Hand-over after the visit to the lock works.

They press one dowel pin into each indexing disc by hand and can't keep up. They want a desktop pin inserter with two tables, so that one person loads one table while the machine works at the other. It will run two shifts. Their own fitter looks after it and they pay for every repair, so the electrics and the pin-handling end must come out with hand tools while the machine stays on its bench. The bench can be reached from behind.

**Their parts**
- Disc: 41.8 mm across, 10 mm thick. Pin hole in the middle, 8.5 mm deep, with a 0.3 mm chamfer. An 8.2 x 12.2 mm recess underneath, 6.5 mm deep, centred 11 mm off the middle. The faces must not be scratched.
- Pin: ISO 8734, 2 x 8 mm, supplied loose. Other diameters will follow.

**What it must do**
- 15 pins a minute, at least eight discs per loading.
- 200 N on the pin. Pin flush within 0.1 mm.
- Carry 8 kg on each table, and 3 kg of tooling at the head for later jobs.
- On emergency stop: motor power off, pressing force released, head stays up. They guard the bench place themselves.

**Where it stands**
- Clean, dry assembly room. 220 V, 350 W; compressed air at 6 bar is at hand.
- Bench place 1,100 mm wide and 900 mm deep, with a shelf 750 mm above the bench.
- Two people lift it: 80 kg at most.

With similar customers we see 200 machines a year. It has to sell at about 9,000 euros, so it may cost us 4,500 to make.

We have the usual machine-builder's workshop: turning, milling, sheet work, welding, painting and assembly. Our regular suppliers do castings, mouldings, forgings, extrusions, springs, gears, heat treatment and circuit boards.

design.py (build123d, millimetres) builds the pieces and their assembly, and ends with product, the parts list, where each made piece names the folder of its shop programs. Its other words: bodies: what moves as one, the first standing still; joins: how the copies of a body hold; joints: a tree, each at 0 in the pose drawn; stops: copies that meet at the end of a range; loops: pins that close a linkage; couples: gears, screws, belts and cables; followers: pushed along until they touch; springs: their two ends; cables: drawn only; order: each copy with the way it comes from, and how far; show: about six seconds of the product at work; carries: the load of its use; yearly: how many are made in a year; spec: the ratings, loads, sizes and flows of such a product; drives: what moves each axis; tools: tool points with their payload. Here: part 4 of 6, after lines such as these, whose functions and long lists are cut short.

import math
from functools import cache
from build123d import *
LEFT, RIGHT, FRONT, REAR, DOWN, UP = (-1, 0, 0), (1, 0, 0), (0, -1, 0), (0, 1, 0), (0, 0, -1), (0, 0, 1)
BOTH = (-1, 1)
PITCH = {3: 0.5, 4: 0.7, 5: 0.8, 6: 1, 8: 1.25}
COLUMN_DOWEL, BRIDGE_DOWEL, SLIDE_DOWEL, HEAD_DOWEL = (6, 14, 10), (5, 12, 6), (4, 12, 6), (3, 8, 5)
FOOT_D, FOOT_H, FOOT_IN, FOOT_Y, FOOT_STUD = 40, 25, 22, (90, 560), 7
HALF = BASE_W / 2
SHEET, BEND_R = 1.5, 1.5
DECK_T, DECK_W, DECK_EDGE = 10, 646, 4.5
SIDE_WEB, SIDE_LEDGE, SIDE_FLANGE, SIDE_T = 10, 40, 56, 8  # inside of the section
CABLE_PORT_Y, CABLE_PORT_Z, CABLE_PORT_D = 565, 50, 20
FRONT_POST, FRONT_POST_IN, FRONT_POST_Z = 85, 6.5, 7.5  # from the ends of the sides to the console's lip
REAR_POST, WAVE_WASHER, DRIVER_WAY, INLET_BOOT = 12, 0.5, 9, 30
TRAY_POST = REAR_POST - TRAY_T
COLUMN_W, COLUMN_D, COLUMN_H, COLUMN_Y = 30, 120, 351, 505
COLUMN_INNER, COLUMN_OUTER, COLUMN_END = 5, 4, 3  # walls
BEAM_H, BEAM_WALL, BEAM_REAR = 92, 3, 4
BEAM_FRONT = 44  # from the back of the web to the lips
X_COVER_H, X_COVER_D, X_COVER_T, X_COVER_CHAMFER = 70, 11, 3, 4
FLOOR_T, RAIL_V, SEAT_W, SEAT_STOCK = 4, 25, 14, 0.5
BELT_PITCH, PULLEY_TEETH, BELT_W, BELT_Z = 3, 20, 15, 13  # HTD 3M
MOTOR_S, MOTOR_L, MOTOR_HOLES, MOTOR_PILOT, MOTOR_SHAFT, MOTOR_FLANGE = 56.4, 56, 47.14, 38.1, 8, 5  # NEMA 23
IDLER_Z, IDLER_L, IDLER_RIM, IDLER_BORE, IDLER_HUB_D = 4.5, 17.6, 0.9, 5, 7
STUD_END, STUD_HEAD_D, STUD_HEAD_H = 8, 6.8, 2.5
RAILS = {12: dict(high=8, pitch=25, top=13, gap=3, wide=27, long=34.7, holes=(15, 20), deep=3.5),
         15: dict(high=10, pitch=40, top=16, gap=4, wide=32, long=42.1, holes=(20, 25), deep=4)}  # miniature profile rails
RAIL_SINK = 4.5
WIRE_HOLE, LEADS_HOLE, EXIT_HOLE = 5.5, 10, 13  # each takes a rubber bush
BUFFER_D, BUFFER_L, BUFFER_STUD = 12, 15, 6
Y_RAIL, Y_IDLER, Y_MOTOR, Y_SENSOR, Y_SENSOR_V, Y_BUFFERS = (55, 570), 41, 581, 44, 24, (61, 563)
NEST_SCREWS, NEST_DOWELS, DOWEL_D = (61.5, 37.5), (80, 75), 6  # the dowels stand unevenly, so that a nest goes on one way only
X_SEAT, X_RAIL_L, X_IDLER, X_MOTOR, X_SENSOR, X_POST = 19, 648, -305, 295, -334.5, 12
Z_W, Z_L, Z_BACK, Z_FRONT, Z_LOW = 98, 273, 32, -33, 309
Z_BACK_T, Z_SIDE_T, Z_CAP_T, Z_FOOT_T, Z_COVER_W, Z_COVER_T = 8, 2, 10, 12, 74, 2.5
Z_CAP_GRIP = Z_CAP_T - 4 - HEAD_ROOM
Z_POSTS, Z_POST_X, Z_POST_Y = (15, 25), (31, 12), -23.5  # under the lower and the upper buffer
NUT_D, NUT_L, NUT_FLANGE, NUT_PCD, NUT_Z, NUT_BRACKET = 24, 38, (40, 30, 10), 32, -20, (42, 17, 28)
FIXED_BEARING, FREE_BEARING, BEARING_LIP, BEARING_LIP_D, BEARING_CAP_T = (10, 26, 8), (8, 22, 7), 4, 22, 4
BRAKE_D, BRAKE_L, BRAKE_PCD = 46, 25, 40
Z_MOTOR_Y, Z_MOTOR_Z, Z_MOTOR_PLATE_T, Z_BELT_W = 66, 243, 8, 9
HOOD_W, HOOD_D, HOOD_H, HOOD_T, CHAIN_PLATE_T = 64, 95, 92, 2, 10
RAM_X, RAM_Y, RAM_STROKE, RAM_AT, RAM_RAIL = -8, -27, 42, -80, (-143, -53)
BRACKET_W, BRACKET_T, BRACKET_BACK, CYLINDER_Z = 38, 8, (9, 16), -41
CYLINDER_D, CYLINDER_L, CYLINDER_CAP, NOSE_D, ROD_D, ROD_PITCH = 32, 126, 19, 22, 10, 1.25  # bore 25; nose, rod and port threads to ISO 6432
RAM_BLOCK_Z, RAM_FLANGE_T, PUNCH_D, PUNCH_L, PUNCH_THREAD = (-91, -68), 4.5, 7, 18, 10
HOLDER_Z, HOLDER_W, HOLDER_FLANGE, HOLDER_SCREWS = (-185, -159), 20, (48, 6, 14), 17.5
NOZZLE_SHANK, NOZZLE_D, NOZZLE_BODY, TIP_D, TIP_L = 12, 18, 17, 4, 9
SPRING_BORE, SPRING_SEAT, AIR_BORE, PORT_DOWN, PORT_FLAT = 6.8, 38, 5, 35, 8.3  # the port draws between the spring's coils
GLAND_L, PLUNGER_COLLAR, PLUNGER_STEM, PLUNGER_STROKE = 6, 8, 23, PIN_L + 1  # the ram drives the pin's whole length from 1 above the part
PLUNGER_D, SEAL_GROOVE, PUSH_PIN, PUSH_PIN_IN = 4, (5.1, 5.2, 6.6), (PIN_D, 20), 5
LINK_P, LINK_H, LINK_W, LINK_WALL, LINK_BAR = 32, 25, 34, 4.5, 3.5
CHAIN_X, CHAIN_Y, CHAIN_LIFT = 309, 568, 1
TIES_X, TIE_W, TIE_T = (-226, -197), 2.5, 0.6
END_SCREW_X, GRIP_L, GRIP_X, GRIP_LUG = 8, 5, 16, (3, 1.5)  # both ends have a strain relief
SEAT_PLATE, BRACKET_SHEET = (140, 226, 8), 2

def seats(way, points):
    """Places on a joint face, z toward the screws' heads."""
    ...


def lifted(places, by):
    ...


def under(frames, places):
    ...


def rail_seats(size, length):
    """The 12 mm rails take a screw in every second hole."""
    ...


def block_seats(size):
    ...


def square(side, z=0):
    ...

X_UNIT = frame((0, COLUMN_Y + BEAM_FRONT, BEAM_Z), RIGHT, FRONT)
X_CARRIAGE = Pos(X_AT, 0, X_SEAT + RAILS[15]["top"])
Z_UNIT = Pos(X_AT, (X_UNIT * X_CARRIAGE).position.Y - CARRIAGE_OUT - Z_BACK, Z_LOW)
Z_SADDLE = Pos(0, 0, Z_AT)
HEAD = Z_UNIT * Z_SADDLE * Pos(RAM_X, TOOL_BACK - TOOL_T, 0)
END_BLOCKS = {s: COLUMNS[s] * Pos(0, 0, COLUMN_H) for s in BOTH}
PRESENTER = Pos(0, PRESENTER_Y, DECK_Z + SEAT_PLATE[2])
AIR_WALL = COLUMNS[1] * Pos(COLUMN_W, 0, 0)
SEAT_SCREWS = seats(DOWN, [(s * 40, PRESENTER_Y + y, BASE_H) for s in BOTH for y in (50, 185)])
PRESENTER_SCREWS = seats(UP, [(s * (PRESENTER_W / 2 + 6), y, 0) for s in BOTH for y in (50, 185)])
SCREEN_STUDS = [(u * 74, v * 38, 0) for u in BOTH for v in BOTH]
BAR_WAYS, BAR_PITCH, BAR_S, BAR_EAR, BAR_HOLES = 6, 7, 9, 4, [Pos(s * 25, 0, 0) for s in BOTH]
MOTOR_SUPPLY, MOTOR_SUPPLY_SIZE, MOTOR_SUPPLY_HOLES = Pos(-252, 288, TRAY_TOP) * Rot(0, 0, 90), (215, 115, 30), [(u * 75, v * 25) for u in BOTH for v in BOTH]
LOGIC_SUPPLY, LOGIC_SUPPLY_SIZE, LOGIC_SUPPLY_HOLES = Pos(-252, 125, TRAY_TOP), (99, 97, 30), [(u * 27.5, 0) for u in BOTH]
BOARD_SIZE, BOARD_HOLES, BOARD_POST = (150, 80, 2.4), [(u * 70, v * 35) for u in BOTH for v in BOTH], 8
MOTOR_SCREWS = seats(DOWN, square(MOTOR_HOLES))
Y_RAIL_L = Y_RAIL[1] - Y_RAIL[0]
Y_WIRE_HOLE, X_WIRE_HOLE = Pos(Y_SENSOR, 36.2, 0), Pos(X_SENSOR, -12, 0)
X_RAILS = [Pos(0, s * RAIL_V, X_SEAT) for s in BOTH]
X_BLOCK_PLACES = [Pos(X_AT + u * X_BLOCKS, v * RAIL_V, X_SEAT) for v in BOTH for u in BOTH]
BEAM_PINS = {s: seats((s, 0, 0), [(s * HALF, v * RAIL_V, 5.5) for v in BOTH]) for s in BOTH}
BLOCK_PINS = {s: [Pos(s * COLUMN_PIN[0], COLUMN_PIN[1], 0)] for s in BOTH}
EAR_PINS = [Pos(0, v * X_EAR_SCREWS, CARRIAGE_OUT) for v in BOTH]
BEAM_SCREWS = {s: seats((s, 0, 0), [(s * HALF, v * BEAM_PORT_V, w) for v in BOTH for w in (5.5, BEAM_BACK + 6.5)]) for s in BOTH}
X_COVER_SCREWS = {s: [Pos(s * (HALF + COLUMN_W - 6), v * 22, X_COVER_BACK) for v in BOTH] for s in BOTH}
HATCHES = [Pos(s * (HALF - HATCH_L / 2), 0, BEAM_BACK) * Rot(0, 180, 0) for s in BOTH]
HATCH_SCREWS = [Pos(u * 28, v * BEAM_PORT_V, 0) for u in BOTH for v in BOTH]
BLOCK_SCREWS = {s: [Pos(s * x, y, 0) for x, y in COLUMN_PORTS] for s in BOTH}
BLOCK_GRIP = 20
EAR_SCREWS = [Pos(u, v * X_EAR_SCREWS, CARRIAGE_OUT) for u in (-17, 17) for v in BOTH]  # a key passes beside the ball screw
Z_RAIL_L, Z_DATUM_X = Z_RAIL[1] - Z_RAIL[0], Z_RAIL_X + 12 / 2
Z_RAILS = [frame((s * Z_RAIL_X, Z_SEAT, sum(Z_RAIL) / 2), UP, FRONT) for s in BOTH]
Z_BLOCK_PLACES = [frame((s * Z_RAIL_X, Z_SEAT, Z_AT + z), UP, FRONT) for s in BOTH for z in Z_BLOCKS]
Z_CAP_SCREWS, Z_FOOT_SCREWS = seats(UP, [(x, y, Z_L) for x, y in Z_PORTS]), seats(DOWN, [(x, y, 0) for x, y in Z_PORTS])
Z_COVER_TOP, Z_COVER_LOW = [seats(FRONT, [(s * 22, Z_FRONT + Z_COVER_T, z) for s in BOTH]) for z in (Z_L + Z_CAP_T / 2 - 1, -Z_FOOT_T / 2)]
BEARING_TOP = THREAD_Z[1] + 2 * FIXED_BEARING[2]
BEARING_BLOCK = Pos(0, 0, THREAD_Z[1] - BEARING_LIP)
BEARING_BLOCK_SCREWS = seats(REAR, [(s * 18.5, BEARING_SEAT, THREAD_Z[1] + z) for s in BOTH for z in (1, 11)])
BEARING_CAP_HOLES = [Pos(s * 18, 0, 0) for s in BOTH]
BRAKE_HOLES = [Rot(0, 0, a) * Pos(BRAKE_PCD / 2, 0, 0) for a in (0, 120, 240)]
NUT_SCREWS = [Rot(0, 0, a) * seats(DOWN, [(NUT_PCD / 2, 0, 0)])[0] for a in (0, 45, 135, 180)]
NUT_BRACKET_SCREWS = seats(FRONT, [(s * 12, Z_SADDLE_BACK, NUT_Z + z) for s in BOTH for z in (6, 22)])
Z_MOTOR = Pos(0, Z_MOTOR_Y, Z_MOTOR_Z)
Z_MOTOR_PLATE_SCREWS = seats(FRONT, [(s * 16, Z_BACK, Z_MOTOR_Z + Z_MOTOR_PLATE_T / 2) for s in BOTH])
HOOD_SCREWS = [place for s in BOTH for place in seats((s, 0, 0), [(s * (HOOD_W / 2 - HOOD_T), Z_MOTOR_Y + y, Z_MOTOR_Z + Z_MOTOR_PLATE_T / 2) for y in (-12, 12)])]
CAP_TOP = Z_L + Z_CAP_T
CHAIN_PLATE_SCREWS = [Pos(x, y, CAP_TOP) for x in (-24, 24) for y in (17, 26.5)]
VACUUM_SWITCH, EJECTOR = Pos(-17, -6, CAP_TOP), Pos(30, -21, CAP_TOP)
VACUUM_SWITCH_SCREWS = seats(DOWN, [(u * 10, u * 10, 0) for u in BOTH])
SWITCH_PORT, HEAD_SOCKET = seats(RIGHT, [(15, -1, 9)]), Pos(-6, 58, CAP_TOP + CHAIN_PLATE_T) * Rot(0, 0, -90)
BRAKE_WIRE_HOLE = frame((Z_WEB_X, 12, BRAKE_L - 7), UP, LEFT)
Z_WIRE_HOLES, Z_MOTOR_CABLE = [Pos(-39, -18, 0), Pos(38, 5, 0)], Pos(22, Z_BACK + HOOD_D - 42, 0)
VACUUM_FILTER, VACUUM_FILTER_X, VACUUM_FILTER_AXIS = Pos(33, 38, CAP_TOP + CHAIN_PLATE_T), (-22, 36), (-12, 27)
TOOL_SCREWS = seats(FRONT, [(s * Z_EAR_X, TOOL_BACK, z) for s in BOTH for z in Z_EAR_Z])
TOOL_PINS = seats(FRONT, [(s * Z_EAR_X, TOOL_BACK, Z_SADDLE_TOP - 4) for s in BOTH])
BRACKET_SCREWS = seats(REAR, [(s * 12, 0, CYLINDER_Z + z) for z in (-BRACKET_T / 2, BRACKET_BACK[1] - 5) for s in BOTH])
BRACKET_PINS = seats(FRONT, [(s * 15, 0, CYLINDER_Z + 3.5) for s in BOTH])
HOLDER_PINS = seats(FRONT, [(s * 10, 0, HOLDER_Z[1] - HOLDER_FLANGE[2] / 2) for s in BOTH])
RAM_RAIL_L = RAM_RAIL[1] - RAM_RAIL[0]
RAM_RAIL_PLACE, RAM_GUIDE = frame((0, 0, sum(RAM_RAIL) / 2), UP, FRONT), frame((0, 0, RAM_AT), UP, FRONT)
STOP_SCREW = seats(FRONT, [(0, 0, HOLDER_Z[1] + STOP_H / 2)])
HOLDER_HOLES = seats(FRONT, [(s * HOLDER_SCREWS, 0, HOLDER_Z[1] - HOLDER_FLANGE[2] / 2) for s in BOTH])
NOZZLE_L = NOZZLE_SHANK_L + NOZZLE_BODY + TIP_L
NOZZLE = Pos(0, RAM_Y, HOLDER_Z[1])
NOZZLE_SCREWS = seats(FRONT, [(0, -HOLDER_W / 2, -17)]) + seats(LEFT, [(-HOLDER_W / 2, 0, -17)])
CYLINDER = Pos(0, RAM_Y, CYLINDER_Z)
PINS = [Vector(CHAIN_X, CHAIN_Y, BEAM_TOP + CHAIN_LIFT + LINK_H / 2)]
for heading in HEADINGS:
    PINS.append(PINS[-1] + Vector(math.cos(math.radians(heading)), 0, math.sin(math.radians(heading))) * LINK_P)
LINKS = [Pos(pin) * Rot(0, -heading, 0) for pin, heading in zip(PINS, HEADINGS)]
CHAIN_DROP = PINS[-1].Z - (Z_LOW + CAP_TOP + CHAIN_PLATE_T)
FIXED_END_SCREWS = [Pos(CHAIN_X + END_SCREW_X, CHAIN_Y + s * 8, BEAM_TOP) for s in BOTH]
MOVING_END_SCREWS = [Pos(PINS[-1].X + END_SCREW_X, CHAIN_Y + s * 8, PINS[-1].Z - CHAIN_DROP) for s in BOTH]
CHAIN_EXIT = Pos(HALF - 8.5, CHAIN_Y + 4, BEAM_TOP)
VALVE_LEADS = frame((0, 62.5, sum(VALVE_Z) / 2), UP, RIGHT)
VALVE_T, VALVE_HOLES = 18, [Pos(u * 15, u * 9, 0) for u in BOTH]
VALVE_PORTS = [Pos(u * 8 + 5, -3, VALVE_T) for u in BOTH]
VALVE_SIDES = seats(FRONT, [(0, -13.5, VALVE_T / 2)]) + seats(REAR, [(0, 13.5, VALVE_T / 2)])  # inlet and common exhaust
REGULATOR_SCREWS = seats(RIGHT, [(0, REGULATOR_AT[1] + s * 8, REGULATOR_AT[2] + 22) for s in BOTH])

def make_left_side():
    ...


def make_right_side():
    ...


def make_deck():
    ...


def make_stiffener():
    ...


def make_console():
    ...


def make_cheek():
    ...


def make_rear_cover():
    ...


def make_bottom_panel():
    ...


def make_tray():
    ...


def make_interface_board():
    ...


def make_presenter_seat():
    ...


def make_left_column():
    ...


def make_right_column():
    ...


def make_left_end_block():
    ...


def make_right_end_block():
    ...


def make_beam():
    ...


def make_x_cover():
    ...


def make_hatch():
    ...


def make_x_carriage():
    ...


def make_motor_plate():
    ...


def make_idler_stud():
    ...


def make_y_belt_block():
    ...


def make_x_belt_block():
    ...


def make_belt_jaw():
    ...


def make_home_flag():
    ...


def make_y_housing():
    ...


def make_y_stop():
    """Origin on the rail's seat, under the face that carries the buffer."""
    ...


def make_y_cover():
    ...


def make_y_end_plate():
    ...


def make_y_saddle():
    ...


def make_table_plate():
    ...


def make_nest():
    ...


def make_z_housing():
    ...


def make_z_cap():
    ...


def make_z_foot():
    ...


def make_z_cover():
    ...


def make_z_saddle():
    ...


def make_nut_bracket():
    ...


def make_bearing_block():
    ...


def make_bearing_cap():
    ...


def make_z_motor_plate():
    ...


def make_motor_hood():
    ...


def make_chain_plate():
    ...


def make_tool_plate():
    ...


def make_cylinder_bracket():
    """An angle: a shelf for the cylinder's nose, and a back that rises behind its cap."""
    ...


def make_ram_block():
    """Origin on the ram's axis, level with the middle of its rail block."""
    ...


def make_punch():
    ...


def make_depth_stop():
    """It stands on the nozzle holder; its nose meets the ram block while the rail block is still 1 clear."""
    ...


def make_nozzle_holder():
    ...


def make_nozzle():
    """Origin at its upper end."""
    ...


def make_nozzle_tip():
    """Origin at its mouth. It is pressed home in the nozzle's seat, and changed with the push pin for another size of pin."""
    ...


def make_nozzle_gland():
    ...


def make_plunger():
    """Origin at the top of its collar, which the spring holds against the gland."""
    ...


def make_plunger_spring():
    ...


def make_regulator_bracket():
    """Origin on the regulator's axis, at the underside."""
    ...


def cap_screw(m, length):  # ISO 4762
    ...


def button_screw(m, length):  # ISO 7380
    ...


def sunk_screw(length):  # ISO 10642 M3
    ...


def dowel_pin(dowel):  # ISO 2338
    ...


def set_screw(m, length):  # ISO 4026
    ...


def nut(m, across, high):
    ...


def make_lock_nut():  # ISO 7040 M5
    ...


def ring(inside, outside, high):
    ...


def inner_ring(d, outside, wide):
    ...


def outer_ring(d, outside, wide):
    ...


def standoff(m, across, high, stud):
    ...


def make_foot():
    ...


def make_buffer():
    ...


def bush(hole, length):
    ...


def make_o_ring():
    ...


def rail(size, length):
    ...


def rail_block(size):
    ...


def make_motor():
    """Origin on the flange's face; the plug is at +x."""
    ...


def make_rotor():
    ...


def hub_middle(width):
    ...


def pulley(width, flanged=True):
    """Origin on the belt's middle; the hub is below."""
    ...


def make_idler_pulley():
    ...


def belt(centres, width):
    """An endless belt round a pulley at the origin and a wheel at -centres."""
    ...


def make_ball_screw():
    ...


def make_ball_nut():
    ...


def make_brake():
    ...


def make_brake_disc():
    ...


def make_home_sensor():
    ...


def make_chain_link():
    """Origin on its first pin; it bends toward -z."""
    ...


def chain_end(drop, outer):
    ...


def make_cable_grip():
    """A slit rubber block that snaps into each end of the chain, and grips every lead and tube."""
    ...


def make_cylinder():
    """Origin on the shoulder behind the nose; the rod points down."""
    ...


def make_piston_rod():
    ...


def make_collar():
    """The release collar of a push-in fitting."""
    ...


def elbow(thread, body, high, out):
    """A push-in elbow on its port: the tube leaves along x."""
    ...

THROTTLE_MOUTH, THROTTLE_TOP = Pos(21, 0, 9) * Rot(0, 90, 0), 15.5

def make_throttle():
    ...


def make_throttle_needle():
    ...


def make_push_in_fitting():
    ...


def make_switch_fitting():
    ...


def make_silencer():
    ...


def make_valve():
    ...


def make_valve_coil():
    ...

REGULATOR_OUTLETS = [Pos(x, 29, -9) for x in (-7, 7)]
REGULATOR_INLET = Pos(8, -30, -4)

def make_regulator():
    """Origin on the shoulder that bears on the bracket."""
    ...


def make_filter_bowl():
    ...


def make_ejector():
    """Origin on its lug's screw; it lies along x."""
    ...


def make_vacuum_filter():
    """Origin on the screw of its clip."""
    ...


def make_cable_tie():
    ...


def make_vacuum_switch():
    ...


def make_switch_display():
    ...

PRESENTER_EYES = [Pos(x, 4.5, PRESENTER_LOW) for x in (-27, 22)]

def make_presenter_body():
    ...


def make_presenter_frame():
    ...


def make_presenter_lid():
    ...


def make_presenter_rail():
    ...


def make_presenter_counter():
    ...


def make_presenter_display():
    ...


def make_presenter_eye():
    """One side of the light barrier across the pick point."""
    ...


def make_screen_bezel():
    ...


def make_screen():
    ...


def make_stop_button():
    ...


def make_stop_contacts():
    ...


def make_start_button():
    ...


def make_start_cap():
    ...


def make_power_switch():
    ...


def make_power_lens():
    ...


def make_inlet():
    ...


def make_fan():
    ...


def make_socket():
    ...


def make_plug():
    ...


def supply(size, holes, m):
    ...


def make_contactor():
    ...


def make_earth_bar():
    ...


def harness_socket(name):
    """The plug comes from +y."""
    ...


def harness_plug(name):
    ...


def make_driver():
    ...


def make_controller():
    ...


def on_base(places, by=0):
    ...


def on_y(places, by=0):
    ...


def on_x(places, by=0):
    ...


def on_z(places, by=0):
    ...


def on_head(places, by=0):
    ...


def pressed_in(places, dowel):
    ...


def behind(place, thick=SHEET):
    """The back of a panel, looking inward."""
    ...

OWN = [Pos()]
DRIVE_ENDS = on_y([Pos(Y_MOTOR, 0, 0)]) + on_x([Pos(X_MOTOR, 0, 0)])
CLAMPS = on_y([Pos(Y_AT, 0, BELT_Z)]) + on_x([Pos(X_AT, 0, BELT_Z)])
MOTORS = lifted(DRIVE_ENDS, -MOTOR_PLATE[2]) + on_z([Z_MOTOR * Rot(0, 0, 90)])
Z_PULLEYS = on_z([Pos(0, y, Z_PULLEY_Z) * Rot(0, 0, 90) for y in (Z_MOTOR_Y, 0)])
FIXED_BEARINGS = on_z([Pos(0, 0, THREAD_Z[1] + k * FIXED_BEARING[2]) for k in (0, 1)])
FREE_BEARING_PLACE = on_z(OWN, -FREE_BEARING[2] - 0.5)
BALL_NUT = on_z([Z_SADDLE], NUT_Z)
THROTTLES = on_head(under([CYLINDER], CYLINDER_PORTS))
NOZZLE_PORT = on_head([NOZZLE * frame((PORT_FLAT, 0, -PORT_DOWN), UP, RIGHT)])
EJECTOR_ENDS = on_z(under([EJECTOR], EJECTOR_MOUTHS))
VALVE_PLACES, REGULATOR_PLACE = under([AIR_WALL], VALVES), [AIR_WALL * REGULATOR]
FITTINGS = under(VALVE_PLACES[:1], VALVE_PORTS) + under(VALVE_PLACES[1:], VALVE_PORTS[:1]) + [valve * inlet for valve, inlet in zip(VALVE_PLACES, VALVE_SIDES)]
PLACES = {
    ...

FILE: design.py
    "End block screw": [END_BLOCKS[s] * p for s in BOTH for p in lifted(BLOCK_SCREWS[s], BLOCK_GRIP)],
    "End block dowel": [END_BLOCKS[s] * p for s in BOTH for p in pressed_in(BLOCK_PINS[s], BRIDGE_DOWEL)],
    "Beam": [X_UNIT],
    "Beam screw": on_x(BEAM_SCREWS[-1] + BEAM_SCREWS[1], COLUMN_W - 5),
    "Beam dowel": on_x(pressed_in(BEAM_PINS[-1] + BEAM_PINS[1], BRIDGE_DOWEL)),
    "Hatch": on_x(HATCHES),
    "Hatch screw": on_x(under(HATCHES, HATCH_SCREWS), SHEET),
    "X rail": on_x(X_RAILS),
    "X rail screw": on_x(under(X_RAILS, rail_seats(15, X_RAIL_L)), RAILS[15]["high"] - RAIL_SINK),
    "X rail block": on_x(X_BLOCK_PLACES),
    "X belt": lifted(DRIVE_ENDS[2:], BELT_Z),
    "X belt block": CLAMPS[2:],
    "X carriage": on_x([X_CARRIAGE]),
    "X carriage screw": on_x(under(X_BLOCK_PLACES, block_seats(15)), 4.5),
    "X cover": on_x(OWN, BEAM_FRONT),
    "X cover screw": on_x(X_COVER_SCREWS[-1] + X_COVER_SCREWS[1], X_COVER_T),
    # Z slide
    "Z housing": [Z_UNIT],
    "Z housing screw": on_x(under([X_CARRIAGE], EAR_SCREWS), 3.8),
    "Z housing dowel": on_x(under([X_CARRIAGE], pressed_in(EAR_PINS, SLIDE_DOWEL))),
    "Z rail": on_z(Z_RAILS),
    "Z rail screw": on_z(under(Z_RAILS, rail_seats(12, Z_RAIL_L)), RAILS[12]["high"] - RAIL_SINK),
    "Z rail block": on_z(Z_BLOCK_PLACES),
    "Ball screw": [Z_UNIT],
    "Ball nut": BALL_NUT,
    "Nut bracket": BALL_NUT,
    "Ball nut screw": under(BALL_NUT, lifted(NUT_SCREWS, NUT_FLANGE[2])),
    "Bearing block": on_z([BEARING_BLOCK]),
    "Bearing block screw": on_z(BEARING_BLOCK_SCREWS, 3.5),
    "Thrust inner ring": FIXED_BEARINGS,
    "Thrust outer ring": FIXED_BEARINGS,
    "Bearing cap": on_z(OWN, BEARING_TOP),
    "Bearing cap screw": on_z(BEARING_CAP_HOLES, BEARING_TOP + BEARING_CAP_T),
    "Bearing nut": on_z(OWN, BEARING_TOP),
    "Floating inner ring": FREE_BEARING_PLACE,
    "Floating outer ring": FREE_BEARING_PLACE,
    "Brake": [Z_UNIT],
    "Brake disc": [Z_UNIT],
    "Brake screw": on_z(BRAKE_HOLES, BRAKE_L),
    "Z foot": on_z(OWN, -Z_FOOT_T),
    "Z foot screw": on_z(Z_FOOT_SCREWS, 8),
    "Z cap": on_z(OWN, Z_L),
    "Z cap screw": on_z(Z_CAP_SCREWS, Z_CAP_GRIP),
    "Z saddle": on_z([Z_SADDLE]),
    "Z saddle screw": on_z(under(Z_BLOCK_PLACES, block_seats(12)), 5),
    "Nut bracket screw": on_z(under([Z_SADDLE], NUT_BRACKET_SCREWS), 4),
    "Z cover": on_z([Pos(0, Z_FRONT + Z_COVER_T, 0)]),
    "Z cover screw": on_z(Z_COVER_TOP, Z_COVER_T),
    "Z cover sunk screw": on_z(Z_COVER_LOW, Z_COVER_T),
    "Z motor plate": on_z([Z_MOTOR]),
    "Z motor plate screw": on_z(Z_MOTOR_PLATE_SCREWS, Z_BACK_T),
    "Z motor screw": on_z([Z_MOTOR * Pos(p) for p in square(MOTOR_HOLES, Z_MOTOR_PLATE_T)]),
    "Z motor nut": under(MOTORS[3:], lifted(MOTOR_SCREWS, MOTOR_FLANGE)),
    "Z pulley": Z_PULLEYS[:1],
    "Ball screw pulley": Z_PULLEYS[1:],
    "Z belt": Z_PULLEYS[:1],
    "Motor hood": on_z([Pos(0, Z_BACK, CAP_TOP)]),
    "Hood screw": on_z(HOOD_SCREWS, HOOD_T),
    "Chain plate": on_z(OWN, CAP_TOP),
    "Chain plate screw": on_z(CHAIN_PLATE_SCREWS, 6),
    "Chain link": LINKS,
    "Chain fixed end": [Pos(PINS[0])],
    "Chain moving end": [Pos(PINS[-1])],
    "Cable tie": [Pos(x, CHAIN_Y, PINS[-1].Z) for x in TIES_X],
    "Chain screw": lifted(FIXED_END_SCREWS + MOVING_END_SCREWS, 3),
    "Cable grip": [Pos(PINS[0]) * Pos(GRIP_X, 0, 0), Pos(PINS[-1]) * Pos(GRIP_X, 0, 0) * Rot(0, 180, 0)],
    # bushes where cables pass thin walls
    "Deck bush": on_y([behind(Y_WIRE_HOLE, DECK_T)]),
    "Lead bush": on_x([X_WIRE_HOLE], FLOOR_T) + on_z([BRAKE_WIRE_HOLE]),
    "Column bush": [AIR_WALL * VALVE_LEADS],
    "Beam bush": [behind(CHAIN_EXIT, BEAM_WALL)],
    "Side bush": on_base(seats(LEFT, [(HALF - SIDE_WEB, CABLE_PORT_Y, CABLE_PORT_Z)])),
    "Cap bush": on_z([behind(p, -Z_L) for p in Z_WIRE_HOLES]),
    "Hood bush": on_z([behind(Z_MOTOR_CABLE, -CAP_TOP)]),
    # head
    "Tool plate": [HEAD],
    "Tool plate screw": on_z(under([Z_SADDLE], TOOL_SCREWS), 5),
    "Tool plate dowel": on_z(under([Z_SADDLE], pressed_in(TOOL_PINS, HEAD_DOWEL))),
    "Head dowel": on_head(pressed_in(BRACKET_PINS + HOLDER_PINS, HEAD_DOWEL)),
    "Cylinder bracket": on_head([CYLINDER]),
    "Bracket screw": on_head(BRACKET_SCREWS, 5.8),
    "Cylinder": on_head([CYLINDER]),
    "Piston rod": on_head([CYLINDER]),
    "Cylinder nut": on_head([behind(CYLINDER, BRACKET_T)]),
    "Rod nut": on_head([Pos(0, RAM_Y, RAM_BLOCK_Z[1]) * Rot(0, 0, 90)]),
    "Throttle": THROTTLES,
    "Throttle needle": lifted(THROTTLES, THROTTLE_TOP),
    "Throttle collar": under(THROTTLES, [THROTTLE_MOUTH]),
    "Ram rail": on_head([RAM_RAIL_PLACE]),
    "Ram rail screw": on_head(under([RAM_RAIL_PLACE], rail_seats(15, RAM_RAIL_L)), RAILS[15]["high"] - RAIL_SINK),
    "Ram rail block": on_head([RAM_GUIDE]),
    "Ram block": on_head([Pos(0, RAM_Y, RAM_AT)]),
    "Ram block screw": on_head(under([RAM_GUIDE], block_seats(15)), RAM_FLANGE_T),
    "Punch": on_head([Pos(0, RAM_Y, RAM_BLOCK_Z[0])]),
    "Depth stop": on_head(OWN, HOLDER_Z[1]),
    "Depth stop screw": on_head(STOP_SCREW, 8),
    "Nozzle holder": on_head([NOZZLE]),
    "Holder screw": on_head(HOLDER_HOLES, HOLDER_FLANGE[1]),
    "Nozzle": on_head([NOZZLE]),
    "Nozzle tip": on_head([NOZZLE], -NOZZLE_L),
    "Nozzle screw": on_head(under([NOZZLE], NOZZLE_SCREWS), 6 - (HOLDER_W - NOZZLE_SHANK) / 2),
    "Nozzle gland": on_head([NOZZLE]),
    "Plunger": on_head([NOZZLE], -GLAND_L),
    "Push pin": on_head([NOZZLE], PUSH_PIN_IN - GLAND_L - PLUNGER_STEM - PUSH_PIN[1]),
    "Plunger seal": on_head([NOZZLE], -GLAND_L - sum(SEAL_GROOVE[1:]) / 2),
    "Plunger spring": on_head([NOZZLE], -SPRING_SEAT),
    "Nozzle elbow": NOZZLE_PORT,
    # air parts
    "Vacuum switch": on_z([VACUUM_SWITCH]),
    "Vacuum switch display": on_z([VACUUM_SWITCH]),
    "Vacuum switch screw": on_z(under([VACUUM_SWITCH], VACUUM_SWITCH_SCREWS), 6),
    "Switch fitting": on_z(under([VACUUM_SWITCH], SWITCH_PORT)),
    "Ejector": on_z([EJECTOR]),
    "Ejector silencer": on_z([EJECTOR * Pos(28, 0, 9) * Rot(0, 90, 0)]),
    "Ejector collar": EJECTOR_ENDS,
    "Vacuum filter": on_z([VACUUM_FILTER]),
    "Ejector screw": on_z([EJECTOR], 3) + on_z([VACUUM_FILTER], 2.5),
    "Valve": VALVE_PLACES,
    "Valve coil": VALVE_PLACES,
    "Valve screw": under(VALVE_PLACES, lifted(VALVE_HOLES, VALVE_T)),
    "Valve plug": under(VALVE_PLACES[1:], VALVE_PORTS[1:]),
    "Exhaust silencer": [valve * side for valve, side in zip(VALVE_PLACES, VALVE_SIDES[::-1])],
    "Push-in fitting": FITTINGS,
    "Regulator bracket": REGULATOR_PLACE,
    "Regulator screw": under([AIR_WALL], lifted(REGULATOR_SCREWS, BRACKET_SHEET)),
    "Regulator": REGULATOR_PLACE,
    "Filter bowl": lifted(REGULATOR_PLACE, -42),
    "Regulator collar": under(REGULATOR_PLACE, REGULATOR_OUTLETS + [REGULATOR_INLET]),
    "Regulator nut": lifted(REGULATOR_PLACE, BRACKET_SHEET),
    # presenter
    "Presenter seat": [PRESENTER],
    "Seat screw": on_base(SEAT_SCREWS, DECK_T),
    "Presenter frame": [PRESENTER],
    "Presenter body": [PRESENTER],
    "Presenter lid": [PRESENTER],
    "Presenter rail": [PRESENTER],
    "Presenter counter": [PRESENTER],
    "Presenter display": [PRESENTER],
    "Presenter eye": under([PRESENTER], PRESENTER_EYES),
    "Presenter screw": under([PRESENTER], lifted(PRESENTER_SCREWS, 4)),
}


def placed(name, piece):
    return [place * piece for place in PLACES[name]]


if __name__ == "__main__":
    assembly = Compound(children=[
        *placed("Deck", make_deck()),  # Deck
        *placed("Left side", make_left_side()),  # Left side
        *placed("Right side", make_right_side()),  # Right side
        *placed("Deck screw", cap_screw(4, 14)),  # Deck screw
        *placed("Stiffener", make_stiffener()),  # Stiffener
        *placed("Stiffener screw", cap_screw(4, 8)),  # Stiffener screw
        *placed("Console", make_console()),  # Console
        *placed("Cheek", make_cheek()),  # Cheek
        *placed("Rear cover", make_rear_cover()),  # Rear cover
        *placed("Front post washer", ring(4.3, 9, WAVE_WASHER)),  # Front post washer
        *placed("Front post", standoff(4, 7, FRONT_POST, 8)),  # Front post
        *placed("Console screw", button_screw(4, 8)),  # Console screw
        *placed("Rear post washer", ring(4.3, 9, WAVE_WASHER)),  # Rear post washer
        *placed("Rear post", standoff(4, 7, REAR_POST, 8)),  # Rear post
        *placed("Rear screw", button_screw(4, 8)),  # Rear screw
        *placed("Bottom panel", make_bottom_panel()),  # Bottom panel
        *placed("Panel screw", button_screw(4, 8)),  # Panel screw
        *placed("Foot", make_foot()),  # Foot
        *placed("Tray", make_tray()),  # Tray
        *placed("Tray post", standoff(4, 7, TRAY_POST, 10)),  # Tray post
        *placed("Motor supply", supply(MOTOR_SUPPLY_SIZE, MOTOR_SUPPLY_HOLES, 4)),  # Motor supply
        *placed("Motor supply screw", cap_screw(4, 6)),  # Motor supply screw
        *placed("Logic supply", supply(LOGIC_SUPPLY_SIZE, LOGIC_SUPPLY_HOLES, 3)),  # Logic supply
        *placed("Logic supply screw", cap_screw(3, 6)),  # Logic supply screw
        *placed("Contactor", make_contactor()),  # Contactor
        *placed("Contactor screw", cap_screw(4, 10)),  # Contactor screw
        *placed("Driver", make_driver()),  # Driver
        *placed("Controller", make_controller()),  # Controller
        *placed("Unit screw", cap_screw(3, 6)),  # Unit screw
        *placed("Board post", standoff(3, 5.5, BOARD_POST, 6)),  # Board post
        *placed("Interface board", make_interface_board()),  # Interface board
        *placed("Board screw", button_screw(3, 6)),  # Board screw
        *placed("Screen bezel", make_screen_bezel()),  # Screen bezel
        *placed("Screen", make_screen()),  # Screen
        *placed("Screen nut", nut(3, 5.5, 2.4)),  # Screen nut
        *placed("Stop button", make_stop_button()),  # Stop button
        *placed("Stop contacts", make_stop_contacts()),  # Stop contacts
        *placed("Start button", make_start_button()),  # Start button
        *placed("Start cap", make_start_cap()),  # Start cap
        *placed("Start nut", nut(22, 25, 3)),  # Start nut
        *placed("Power switch", make_power_switch()),  # Power switch
        *placed("Power lens", make_power_lens()),  # Power lens
        *placed("Power nut", nut(16, 19, 3)),  # Power nut
        *placed("Inlet", make_inlet()),  # Inlet
        *placed("Inlet screw", button_screw(3, 10)),  # Inlet screw
        *placed("Inlet nut", nut(3, 5.5, 2.4)),  # Inlet nut
        *placed("Earth stud", ring(0, 4, 12)),  # Earth stud
        *placed("Earth nut", nut(4, 7, 3.2)),  # Earth nut
        *placed("Earth tag", ring(4.3, 9, 0.8)),  # Earth tag
        *placed("Earth screw", cap_screw(4, 6)),  # Earth screw
        *placed("Earth bar", make_earth_bar()),  # Earth bar
        *placed("Earth bar screw", cap_screw(4, 10)),  # Earth bar screw
        *placed("Mains socket", harness_socket("mains")),  # Mains socket
        *placed("Mains plug", harness_plug("mains")),  # Mains plug
        *placed("Motor socket", harness_socket("motors")),  # Motor socket
        *placed("Motor plug", harness_plug("motors")),  # Motor plug
        *placed("Signal socket", harness_socket("signals")),  # Signal socket
        *placed("Signal plug", harness_plug("signals")),  # Signal plug
        *placed("Head socket", harness_socket("head")),  # Head socket
        *placed("Head plug", harness_plug("head")),  # Head plug
        *placed("Harness screw", cap_screw(3, 8)),  # Harness screw
        *placed("Fan", make_fan()),  # Fan
        *placed("Fan screw", button_screw(4, 35)),  # Fan screw
        *placed("Fan nut", nut(4, 7, 3.2)),  # Fan nut
        *placed("Presenter socket", make_socket()),  # Presenter socket
        *placed("Presenter plug", make_plug()),  # Presenter plug
        *placed("Socket nut", nut(12, 15, 3)),  # Socket nut
        *placed("Motor", make_motor()),  # Motor
        *placed("Rotor", make_rotor()),  # Rotor
        *placed("Motor plate", make_motor_plate()),  # Motor plate
        *placed("Motor screw", cap_screw(4, 10)),  # Motor screw
        *placed("Motor plate screw", cap_screw(4, 12)),  # Motor plate screw
        *placed("Pulley", pulley(BELT_W)),  # Pulley
        *placed("Pulley screw", set_screw(4, 4)),  # Pulley screw
        *placed("Idler stud", make_idler_stud()),  # Idler stud
        *placed("Idler shim", ring(5.1, 7, IDLER_Z - FLOOR_T)),  # Idler shim
        *placed("Idler nut", make_lock_nut()),  # Idler nut
        *placed("Idler pulley", make_idler_pulley()),  # Idler pulley
        *placed("Idler hub", ring(IDLER_BORE, IDLER_HUB_D, IDLER_L)),  # Idler hub
        *placed("Belt jaw", make_belt_jaw()),  # Belt jaw
        *placed("Jaw screw", cap_screw(3, 10)),  # Jaw screw
        *placed("Belt block screw", cap_screw(3, 10)),  # Belt block screw
        *placed("Home sensor", make_home_sensor()),  # Home sensor
        *placed("Sensor screw", cap_screw(3, 8)),  # Sensor screw
        *placed("Home flag", make_home_flag()),  # Home flag
        *placed("Flag screw", button_screw(3, 6)),  # Flag screw
        *placed("Buffer", make_buffer()),  # Buffer
        *placed("X buffer post", standoff(4, 7, X_POST, BUFFER_STUD)),  # X buffer post
        *placed("Lower buffer post", standoff(4, 7, Z_POSTS[0], BUFFER_STUD)),  # Lower buffer post
        *placed("Upper buffer post", standoff(4, 7, Z_POSTS[1], BUFFER_STUD)),  # Upper buffer post
        *placed("Y housing", make_y_housing()),  # Y housing
        *placed("Y housing screw", cap_screw(4, 16)),  # Y housing screw
        *placed("Y housing dowel", dowel_pin(SLIDE_DOWEL)),  # Y housing dowel
        *placed("Y stop", make_y_stop()),  # Y stop
        *placed("Y stop screw", cap_screw(4, 14)),  # Y stop screw
        *placed("Y rail", rail(12, Y_RAIL_L)),  # Y rail
        *placed("Y rail screw", cap_screw(3, 10)),  # Y rail screw
        *placed("Y rail block", rail_block(12)),  # Y rail block
        *placed("Y belt", belt(Y_MOTOR - Y_IDLER, BELT_W)),  # Y belt
        *placed("Y belt block", make_y_belt_block()),  # Y belt block
        *placed("Y saddle", make_y_saddle()),  # Y saddle
        *placed("Y saddle screw", cap_screw(3, 8)),  # Y saddle screw
        *placed("Y cover", make_y_cover()),  # Y cover
        *placed("Y end plate", make_y_end_plate()),  # Y end plate
        *placed("Y end screw", button_screw(4, 12)),  # Y end screw
        *placed("Y cover screw", button_screw(3, 12)),  # Y cover screw
        *placed("Table plate", make_table_plate()),  # Table plate
        *placed("Table screw", cap_screw(5, 12)),  # Table screw
        *placed("Nest dowel", ring(0, DOWEL_D, 12)),  # Nest dowel
        *placed("Nest", make_nest()),  # Nest
        *placed("Nest screw", cap_screw(5, 10)),  # Nest screw
        *placed("Left column", make_left_column()),  # Left column
        *placed("Right column", make_right_column()),  # Right column
        *placed("Column screw", cap_screw(6, 14)),  # Column screw
        *placed("Column dowel", dowel_pin(COLUMN_DOWEL)),  # Column dowel
        *placed("Left end block", make_left_end_block()),  # Left end block
        *placed("Right end block", make_right_end_block()),  # Right end block
        *placed("End block screw", cap_screw(5, 30)),  # End block screw
        *placed("End block dowel", dowel_pin(BRIDGE_DOWEL)),  # End block dowel
        *placed("Beam", make_beam()),  # Beam
        *placed("Beam screw", cap_screw(5, 35)),  # Beam screw
        *placed("Beam dowel", dowel_pin(BRIDGE_DOWEL)),  # Beam dowel
        *placed("Hatch", make_hatch()),  # Hatch
        *placed("Hatch screw", button_screw(3, 8)),  # Hatch screw
        *placed("X rail", rail(15, X_RAIL_L)),  # X rail
        *placed("X rail screw", cap_screw(3, 12)),  # X rail screw
        *placed("X rail block", rail_block(15)),  # X rail block
        *placed("X belt", belt(X_MOTOR - X_IDLER, BELT_W)),  # X belt
        *placed("X belt block", make_x_belt_block()),  # X belt block
        *placed("X carriage", make_x_carriage()),  # X carriage
        *placed("X carriage screw", cap_screw(3, 8)),  # X carriage screw
        *placed("X cover", make_x_cover()),  # X cover
        *placed("X cover screw", button_screw(3, 8)),  # X cover screw
        *placed("Z housing", make_z_housing()),  # Z housing
        *placed("Z housing screw", cap_screw(4, 10)),  # Z housing screw
        *placed("Z housing dowel", dowel_pin(SLIDE_DOWEL)),  # Z housing dowel
        *placed("Z rail", rail(12, Z_RAIL_L)),  # Z rail
        *placed("Z rail screw", cap_screw(3, 10)),  # Z rail screw
        *placed("Z rail block", rail_block(12)),  # Z rail block
        *placed("Ball screw", make_ball_screw()),  # Ball screw
        *placed("Ball nut", make_ball_nut()),  # Ball nut
        *placed("Nut bracket", make_nut_bracket()),  # Nut bracket
        *placed("Ball nut screw", cap_screw(4, 16)),  # Ball nut screw
        *placed("Bearing block", make_bearing_block()),  # Bearing block
        *placed("Bearing block screw", cap_screw(4, 10)),  # Bearing block screw
        *placed("Thrust inner ring", inner_ring(*FIXED_BEARING)),  # Thrust inner ring
        *placed("Thrust outer ring", outer_ring(*FIXED_BEARING)),  # Thrust outer ring
        *placed("Bearing cap", make_bearing_cap()),  # Bearing cap
        *placed("Bearing cap screw", cap_screw(3, 10)),  # Bearing cap screw
        *placed("Bearing nut", nut(10, 14, 7)),  # Bearing nut
        *placed("Floating inner ring", inner_ring(*FREE_BEARING)),  # Floating inner ring
        *placed("Floating outer ring", outer_ring(*FREE_BEARING)),  # Floating outer ring
        *placed("Brake", make_brake()),  # Brake
        *placed("Brake disc", make_brake_disc()),  # Brake disc
        *placed("Brake screw", cap_screw(3, 30)),  # Brake screw
        *placed("Z foot", make_z_foot()),  # Z foot
        *placed("Z foot screw", cap_screw(4, 16)),  # Z foot screw
        *placed("Z cap", make_z_cap()),  # Z cap
        *placed("Z cap screw", cap_screw(4, 14)),  # Z cap screw
        *placed("Z saddle", make_z_saddle()),  # Z saddle
        *placed("Z saddle screw", cap_screw(3, 8)),  # Z saddle screw
        *placed("Nut bracket screw", cap_screw(4, 10)),  # Nut bracket screw
        *placed("Z cover", make_z_cover()),  # Z cover
        *placed("Z cover screw", button_screw(3, 8)),  # Z cover screw
        *placed("Z cover sunk screw", sunk_screw(8)),  # Z cover sunk screw
        *placed("Z motor plate", make_z_motor_plate()),  # Z motor plate
        *placed("Z motor plate screw", cap_screw(4, 16)),  # Z motor plate screw
        *placed("Z motor screw", cap_screw(4, 20)),  # Z motor screw
        *placed("Z motor nut", nut(4, 7, 3.2)),  # Z motor nut
        *placed("Z pulley", pulley(Z_BELT_W)),  # Z pulley
        *placed("Ball screw pulley", pulley(Z_BELT_W, flanged=False)),  # Ball screw pulley
        *placed("Z belt", belt(Z_MOTOR_Y, Z_BELT_W)),  # Z belt
        *placed("Motor hood", make_motor_hood()),  # Motor hood
        *placed("Hood screw", button_screw(3, 6)),  # Hood screw
        *placed("Chain plate", make_chain_plate()),  # Chain plate
        *placed("Chain plate screw", cap_screw(4, 14)),  # Chain plate screw
        *placed("Chain link", make_chain_link()),  # Chain link
        *placed("Chain fixed end", chain_end(LINK_H / 2 + CHAIN_LIFT, True)),  # Chain fixed end
        *placed("Chain moving end", chain_end(CHAIN_DROP, False)),  # Chain moving end
        *placed("Cable tie", make_cable_tie()),  # Cable tie
        *placed("Chain screw", cap_screw(3, 8)),  # Chain screw
        *placed("Cable grip", make_cable_grip()),  # Cable grip
        *placed("Deck bush", bush(WIRE_HOLE, DECK_T + FLOOR_T)),  # Deck bush
        *placed("Lead bush", bush(WIRE_HOLE, FLOOR_T)),  # Lead bush
        *placed("Column bush", bush(LEADS_HOLE, COLUMN_OUTER)),  # Column bush

        *placed("Beam bush", bush(EXIT_HOLE, BEAM_WALL)),  # Beam bush
        *placed("Side bush", bush(CABLE_PORT_D, SIDE_WEB + COLUMN_INNER)),  # Side bush
        *placed("Cap bush", bush(WIRE_HOLE, Z_CAP_T)),  # Cap bush
        *placed("Hood bush", bush(LEADS_HOLE, CHAIN_PLATE_T)),  # Hood bush
        *placed("Tool plate", make_tool_plate()),  # Tool plate
        *placed("Tool plate screw", cap_screw(4, 14)),  # Tool plate screw
        *placed("Tool plate dowel", dowel_pin(HEAD_DOWEL)),  # Tool plate dowel
        *placed("Head dowel", dowel_pin(HEAD_DOWEL)),  # Head dowel
        *placed("Cylinder bracket", make_cylinder_bracket()),  # Cylinder bracket
        *placed("Bracket screw", cap_screw(4, 14)),  # Bracket screw
        *placed("Cylinder", make_cylinder()),  # Cylinder
        *placed("Piston rod", make_piston_rod()),  # Piston rod
        *placed("Cylinder nut", nut(NOSE_D, 27, 8)),  # Cylinder nut
        *placed("Rod nut", nut(ROD_D, 16, 5)),  # Rod nut
        *placed("Throttle", make_throttle()),  # Throttle
        *placed("Throttle needle", make_throttle_needle()),  # Throttle needle
        *placed("Throttle collar", make_collar()),  # Throttle collar
        *placed("Ram rail", rail(15, RAM_RAIL_L)),  # Ram rail
        *placed("Ram rail screw", cap_screw(3, 12)),  # Ram rail screw
        *placed("Ram rail block", rail_block(15)),  # Ram rail block
        *placed("Ram block", make_ram_block()),  # Ram block
        *placed("Ram block screw", cap_screw(3, 8)),  # Ram block screw
        *placed("Punch", make_punch()),  # Punch
        *placed("Depth stop", make_depth_stop()),  # Depth stop
        *placed("Depth stop screw", cap_screw(4, 16)),  # Depth stop screw
        *placed("Nozzle holder", make_nozzle_holder()),  # Nozzle holder
        *placed("Holder screw", cap_screw(5, 14)),  # Holder screw
        *placed("Nozzle", make_nozzle()),  # Nozzle
        *placed("Nozzle tip", make_nozzle_tip()),  # Nozzle tip
        *placed("Nozzle screw", cap_screw(4, 6)),  # Nozzle screw
        *placed("Nozzle gland", make_nozzle_gland()),  # Nozzle gland
        *placed("Plunger", make_plunger()),  # Plunger
        *placed("Push pin", ring(0, *PUSH_PIN)),  # Push pin
        *placed("Plunger seal", make_o_ring()),  # Plunger seal
        *placed("Plunger spring", make_plunger_spring()),  # Plunger spring
        *placed("Nozzle elbow", elbow(5, 10.5, 9, 14)),  # Nozzle elbow
        *placed("Vacuum switch", make_vacuum_switch()),  # Vacuum switch
        *placed("Vacuum switch display", make_switch_display()),  # Vacuum switch display
        *placed("Vacuum switch screw", cap_screw(3, 10)),  # Vacuum switch screw
        *placed("Switch fitting", make_switch_fitting()),  # Switch fitting
        *placed("Ejector", make_ejector()),  # Ejector
        *placed("Ejector silencer", ring(8, 12, 17)),  # Ejector silencer
        *placed("Ejector collar", make_collar()),  # Ejector collar
        *placed("Vacuum filter", make_vacuum_filter()),  # Vacuum filter
        *placed("Ejector screw", button_screw(3, 8)),  # Ejector screw
        *placed("Valve", make_valve()),  # Valve
        *placed("Valve coil", make_valve_coil()),  # Valve coil
        *placed("Valve screw", cap_screw(3, 25)),  # Valve screw
        *placed("Valve plug", button_screw(5, 4)),  # Valve plug
        *placed("Exhaust silencer", make_silencer()),  # Exhaust silencer
        *placed("Push-in fitting", make_push_in_fitting()),  # Push-in fitting
        *placed("Regulator bracket", make_regulator_bracket()),  # Regulator bracket
        *placed("Regulator screw", button_screw(4, 6)),  # Regulator screw
        *placed("Regulator", make_regulator()),  # Regulator
        *placed("Filter bowl", make_filter_bowl()),  # Filter bowl
        *placed("Regulator collar", make_collar()),  # Regulator collar
        *placed("Regulator nut", ring(30, 36, 6)),  # Regulator nut
        *placed("Presenter seat", make_presenter_seat()),  # Presenter seat
        *placed("Seat screw", cap_screw(4, 16)),  # Seat screw
        *placed("Presenter frame", make_presenter_frame()),  # Presenter frame
        *placed("Presenter body", make_presenter_body()),  # Presenter body
        *placed("Presenter lid", make_presenter_lid()),  # Presenter lid
        *placed("Presenter rail", make_presenter_rail()),  # Presenter rail
        *placed("Presenter counter", make_presenter_counter()),  # Presenter counter
        *placed("Presenter display", make_presenter_display()),  # Presenter display
        *placed("Presenter eye", make_presenter_eye()),  # Presenter eye
        *placed("Presenter screw", cap_screw(4, 10)),  # Presenter screw
    ])


# ---------------------------------------------------------------- the product
PLATE, PROFILE, BENT, STEEL = "aluminium 6061-T6", "aluminium 6063-T6", "aluminium 5052-H32", "steel DC01"
WHITE, SILVER, ANODISED, BLACKENED, BLUE, CHAIN_BLACK = "#e2e4e8 paint", "aluminium", "aluminium", "blackened steel", "#2448c8 plastic", "#17181c plastic"
DARK = "blackened steel"
STEPPER = "NEMA stepper motor 23, 56 x 56, D shaft 8 x 28, 1.2 N m, 2.8 A"
IDLER = "toothed idler pulley HTD 3M, 20 teeth, 15 mm belt, on two ball bearings, bore 5"
BALL_SCREW = "ball screw and nut 12 x 10, thread 189 long, 3.9 kN"
THRUST_BEARING = "angular contact ball bearing 7000 DF, 10 x 26 x 8, of a matched pair with light preload"  # fitted face to face
BRAKE = "spring-applied brake 0.5 N m, 24 V 7 W, bore 10, 46 x 25, flange"
AIR_CYLINDER = "double-acting stainless mini air cylinder, bore 25, stroke 50, 295 N at 6 bar"
THROTTLE = "one-way throttle elbow G1/8, 6 mm tube, 10 bar"
VALVE = "5/2 solenoid valve M5, spring return, common exhaust, 24 V 2.5 W, 8 bar"
FILTER = "filter regulator G1/4 with gauge and push-in elbows, 9 bar"
VENTURI, VACUUM = "vacuum ejector with silencer, 6 mm tube, 4 mm gauge port, 12 l/min, -88 kPa", "digital vacuum switch 24 V 40 mA, port M5, 0 to -101 kPa"
CHAIN = "cable chain link 18 x 25, pitch 32, R 42"
FEEDER = "automatic pin presenter with counter, 24 V 6 W, 120 a minute"
SCREEN = "touch screen 5.6 inch, 24 V 4 W"
STOP = "emergency stop button 22 mm, twist release, with its block of two break contacts, 10 A"
START, POWER = "panel push button 22 mm, momentary, 5 A", "lit square push switch 16 mm, latching, 24 V 3 A"


def made(folder, material, finish):
    return {"folder": folder, "material": material, "finish": finish}


def standard(name, finish=None):
    return {"bought": name, **({"finish": finish} if finish else {})}


def unit(name, material, finish, grams, *threads):
    return {"bought": name, "material": material, "finish": finish, "grams": grams, **({"threads": list(threads)} if threads else {})}


def male(d, start, end, pitch=None):
    return {"male": True, "d": d, "pitch": pitch or PITCH[d], "from": list(start), "to": list(end)}


def female(d, start, end, pitch=None):
    return {**male(d, start, end, pitch), "male": False}


def rail_entry(size, length):
    return unit(f"profile rail and carriage miniature {size}, standard, {length} long", "bearing steel", "ground steel", round(length * {12: 0.65, 15: 1.06}[size]))


def block_entry(size, length):
    holes = [female(3, p.position, (p * Pos(0, 0, -RAILS[size]["deep"])).position) for p in block_seats(size)]
    return {**rail_entry(size, length), "grams": {12: 34, 15: 59}[size], "threads": holes}


def standoff_entry(m, high, stud, grams):
    return unit(f"hexagon standoff M{m} x {high}, male and female", "brass", "brass", grams, male(m, (0, 0, 0), (0, 0, -stud)), female(m, (0, 0, high), (0, 0, high - 2 * m)))


def bush_entry(hole, length):
    return unit(f"rubber cable bush {hole} x {length}", "rubber", "black rubber", round(0.003 * hole * (length + 4), 2))


def dowel_entry(dowel):
    return standard(f"ISO2338 {dowel[0]}x{dowel[1]}")


def harness_entry(name, half, grams):
    poles = {"mains": "3 poles, earth first, twin outlets, 400 V 16 A", "motors": "16 poles, 250 V 12 A", "signals": "2 x 24 poles, 160 V 8 A", "head": "12 poles, 160 V 8 A"}[name]
    return unit(f"keyed, latching terminal {half}, {poles}", "PA6 V0", "black plastic", grams)


def pulley_entry(width, grams, kind=""):
    return unit(f"timing pulley HTD 3M, {PULLEY_TEETH} teeth, {width} mm belt, bore {MOTOR_SHAFT}{kind}", "aluminium 6061", "aluminium", grams, female(4, (8, 0, hub_middle(width)), (3.5, 0, hub_middle(width))))


def belt_entry(centres, width):
    length = 2 * centres + PULLEY_TEETH * BELT_PITCH
    return {**unit(f"timing belt round-tooth 3 mm, {width} wide, endless, {length} long", "rubber", "black rubber", round(length * width * 0.0024)), "flexible": True}


PIECES = {
    "Deck": made("deck", PLATE, WHITE),
    "Left side": made("left_side", PROFILE, WHITE),
    "Right side": made("right_side", PROFILE, WHITE),
    "Deck screw": standard("ISO4762 M4x14"),
    "Stiffener": made("stiffener", "mild steel S235", "zinc steel"),
    "Stiffener screw": standard("ISO4762 M4x8"),
    "Console": made("console", STEEL, WHITE),
    "Cheek": made("cheek", STEEL, WHITE),
    "Rear cover": made("rear_cover", STEEL, WHITE),
    "Front post washer": standard("DIN137 M4"),
    "Front post": standoff_entry(4, FRONT_POST, 8, 30),
    "Console screw": standard("ISO7380 M4x8", "zinc steel"),
    "Rear post washer": standard("DIN137 M4"),
    "Rear post": standoff_entry(4, REAR_POST, 8, 4),
    "Rear screw": standard("ISO7380 M4x8", "zinc steel"),
    "Bottom panel": made("bottom_panel", STEEL, WHITE),
    "Panel screw": standard("ISO7380 M4x8"),
    "Foot": unit(f"rubber foot with stud 40 x 25, M8 x {FOOT_STUD}, 70 kg", "rubber", "black rubber", 53, male(8, (0, 0, 0), (0, 0, -FOOT_STUD))),
    "Tray": made("tray", BENT, "aluminium"),
    "Tray post": standoff_entry(4, TRAY_POST, 10, 3.5),
    "Motor supply": unit("enclosed power supply 36 V 350 W, 9.7 A, 215 x 115 x 30", "aluminium", "aluminium", 760, *[female(4, (x, y, 0), (x, y, 4.5)) for x, y in MOTOR_SUPPLY_HOLES]),
    "Motor supply screw": standard("ISO4762 M4x6"),
    "Logic supply": unit("enclosed power supply 24 V 75 W, 3.2 A, 99 x 97 x 30", "aluminium", "aluminium", 300, *[female(3, (x, y, 0), (x, y, 4.5)) for x, y in LOGIC_SUPPLY_HOLES]),
    "Logic supply screw": standard("ISO4762 M3x6"),
    "Contactor": unit("mini contactor 9 A AC-3, 400 V, with mirror contact, coil 24 V 3 W, 45 x 58 x 57", "PA6-GF30 V0", "grey plastic", 220),
    "Contactor screw": standard("ISO4762 M4x10"),
    "Driver": unit("microstep driver 20 to 50 V, 4.2 A, 118 x 75.5 x 34", "aluminium", "black paint", 230),
    "Controller": unit("four-axis motion controller 24 V 5 W, 170 x 100 x 30", "steel", "dark grey paint", 450),
    "Unit screw": standard("ISO4762 M3x6"),
    "Board post": standoff_entry(3, BOARD_POST, 6, 1.5),
    "Interface board": made("interface_board", "FR4", "green plastic"),
    "Board screw": standard("ISO7380 M3x6"),
    "Screen bezel": unit(SCREEN, "aluminium", "#2b7fe0 paint", 40, *[male(3, p, (*p[:2], -7)) for p in SCREEN_STUDS]),
    "Screen": unit(SCREEN, "glass", "#1f2944 plastic", 260),
    "Screen nut": standard("ISO4032 M3"),
    "Stop button": unit(STOP, "PA6", "#d8202c plastic", 30, male(22, (0, 0, 0), (0, 0, -14), 1)),
    "Stop contacts": unit(STOP, "PA6", "black plastic", 30, female(22, (0, 0, 0), (0, 0, 13), 1)),
    "Start button": unit(START, "stainless steel", "chrome", 28, male(22, (0, 0, 0), (0, 0, -20), 1)),
    "Start cap": unit(START, "PC", "#14805e plastic", 2),
    "Start nut": unit("panel nut M22 x 1", "brass", "chrome", 4, female(22, (0, 0, 0), (0, 0, 3), 1)),
    "Power switch": unit(POWER, "PC", "black plastic", 8, male(16, (0, 0, 0), (0, 0, -16), 1)),
    "Power lens": unit(POWER, "PC", "#10b020 plastic", 1),
    "Power nut": unit("panel nut M16 x 1", "brass", "chrome", 3, female(16, (0, 0, 0), (0, 0, 3), 1)),
    "Inlet": unit("mains inlet IEC 60320 C14 with two-pole switch, 4 A fuse and insulating boot, 250 V", "PA6", "black plastic", 36),
    "Inlet screw": standard("ISO7380 M3x10"),
    "Inlet nut": standard("ISO4032 M3"),
    "Earth stud": standard("STUD M4x12"),
    "Earth nut": standard("ISO4032 M4"),
    "Earth tag": unit("toothed ring terminal M4, 1.5 mm2", "copper", "tin", 0.35),
    "Earth screw": standard("ISO4762 M4x6"),
    "Earth bar": unit(f"earth bar, {BAR_WAYS} ways of 4 mm2", "brass", "brass", 32),
    "Earth bar screw": standard("ISO4762 M4x10"),
    "Mains socket": harness_entry("mains", "socket", 9),
    "Mains plug": harness_entry("mains", "plug", 9),
    "Motor socket": harness_entry("motors", "socket", 26),
    "Motor plug": harness_entry("motors", "plug", 26),
    "Signal socket": harness_entry("signals", "socket", 28),
    "Signal plug": harness_entry("signals", "plug", 28),
    "Head socket": harness_entry("head", "socket", 13),
    "Head plug": harness_entry("head", "plug", 13),
    "Harness screw": standard("ISO4762 M3x8"),
    "Fan": unit("axial fan 60 x 60 x 25, 24 V 2 W, 40 m3/h", "PBT-GF30", "black plastic", 55),
    "Fan screw": standard("ISO7380 M4x35"),
    "Fan nut": standard("ISO4032 M4"),
    "Presenter socket": unit("round panel socket M12, 4 pins, keyed, 5 A", "zinc", "chrome", 8, male(12, (0, 0, 0), (0, 0, -12), 1), male(12, (0, 0, 2), (0, 0, 8), 1)),
    "Presenter plug": unit("round cable plug M12, 4 pins, keyed, 5 A", "zinc", "chrome", 14, female(12, (0, 0, 2), (0, 0, 8), 1)),
    "Socket nut": unit("panel nut M12 x 1", "brass", "chrome", 2, female(12, (0, 0, 0), (0, 0, 3), 1)),
    "Motor": unit(STEPPER, "laminated steel", "black paint", 520),
    "Rotor": unit(STEPPER, "steel", "ground steel", 180),
    "Motor plate": made("motor_plate", PLATE, ANODISED),
    "Motor screw": standard("ISO4762 M4x10"),
    "Motor plate screw": standard("ISO4762 M4x12"),
    "Pulley": pulley_entry(BELT_W, 14),
    "Pulley screw": standard("ISO4026 M4x4", BLACKENED),
    "Idler stud": {**made("idler_stud", "steel C45", DARK), "threads": [male(5, (0, 0, -STUD_END), (0, 0, 1))]},
    "Idler shim": unit("shim ring 5 x 7 x 0.5", "steel", "bright steel", 0.1),
    "Idler nut": standard("ISO7040 M5"),
    "Idler pulley": unit(IDLER, "aluminium 6061", "aluminium", 12),
    "Idler hub": unit(IDLER, "bearing steel", "ground steel", 2.6),
    "Belt jaw": made("belt_jaw", PLATE, ANODISED),
    "Jaw screw": standard("ISO4762 M3x10"),
    "Belt block screw": standard("ISO4762 M3x10"),
    "Home sensor": unit("slotted optical sensor, 5 mm gap, 24 V 15 mA, NPN", "PBT-GF30", "black plastic", 4),
    "Sensor screw": standard("ISO4762 M3x8"),
    "Home flag": made("home_flag", "stainless steel 304", "bright steel"),
    "Flag screw": standard("ISO7380 M3x6"),
    "Buffer": unit(f"polyurethane stop buffer {BUFFER_D} x {BUFFER_L}, 85 Shore A, with stud M4 x {BUFFER_STUD}", "TPU", "black rubber", 3, male(4, (0, 0, 0), (0, 0, -BUFFER_STUD))),
    "X buffer post": standoff_entry(4, X_POST, BUFFER_STUD, 4),
    "Lower buffer post": standoff_entry(4, Z_POSTS[0], BUFFER_STUD, 5),
    "Upper buffer post": standoff_entry(4, Z_POSTS[1], BUFFER_STUD, 9),
    "Y housing": made("y_housing", PROFILE, WHITE),
    "Y housing screw": standard("ISO4762 M4x16"),
    "Y housing dowel": dowel_entry(SLIDE_DOWEL),
    "Y stop": made("y_stop", PLATE, ANODISED),
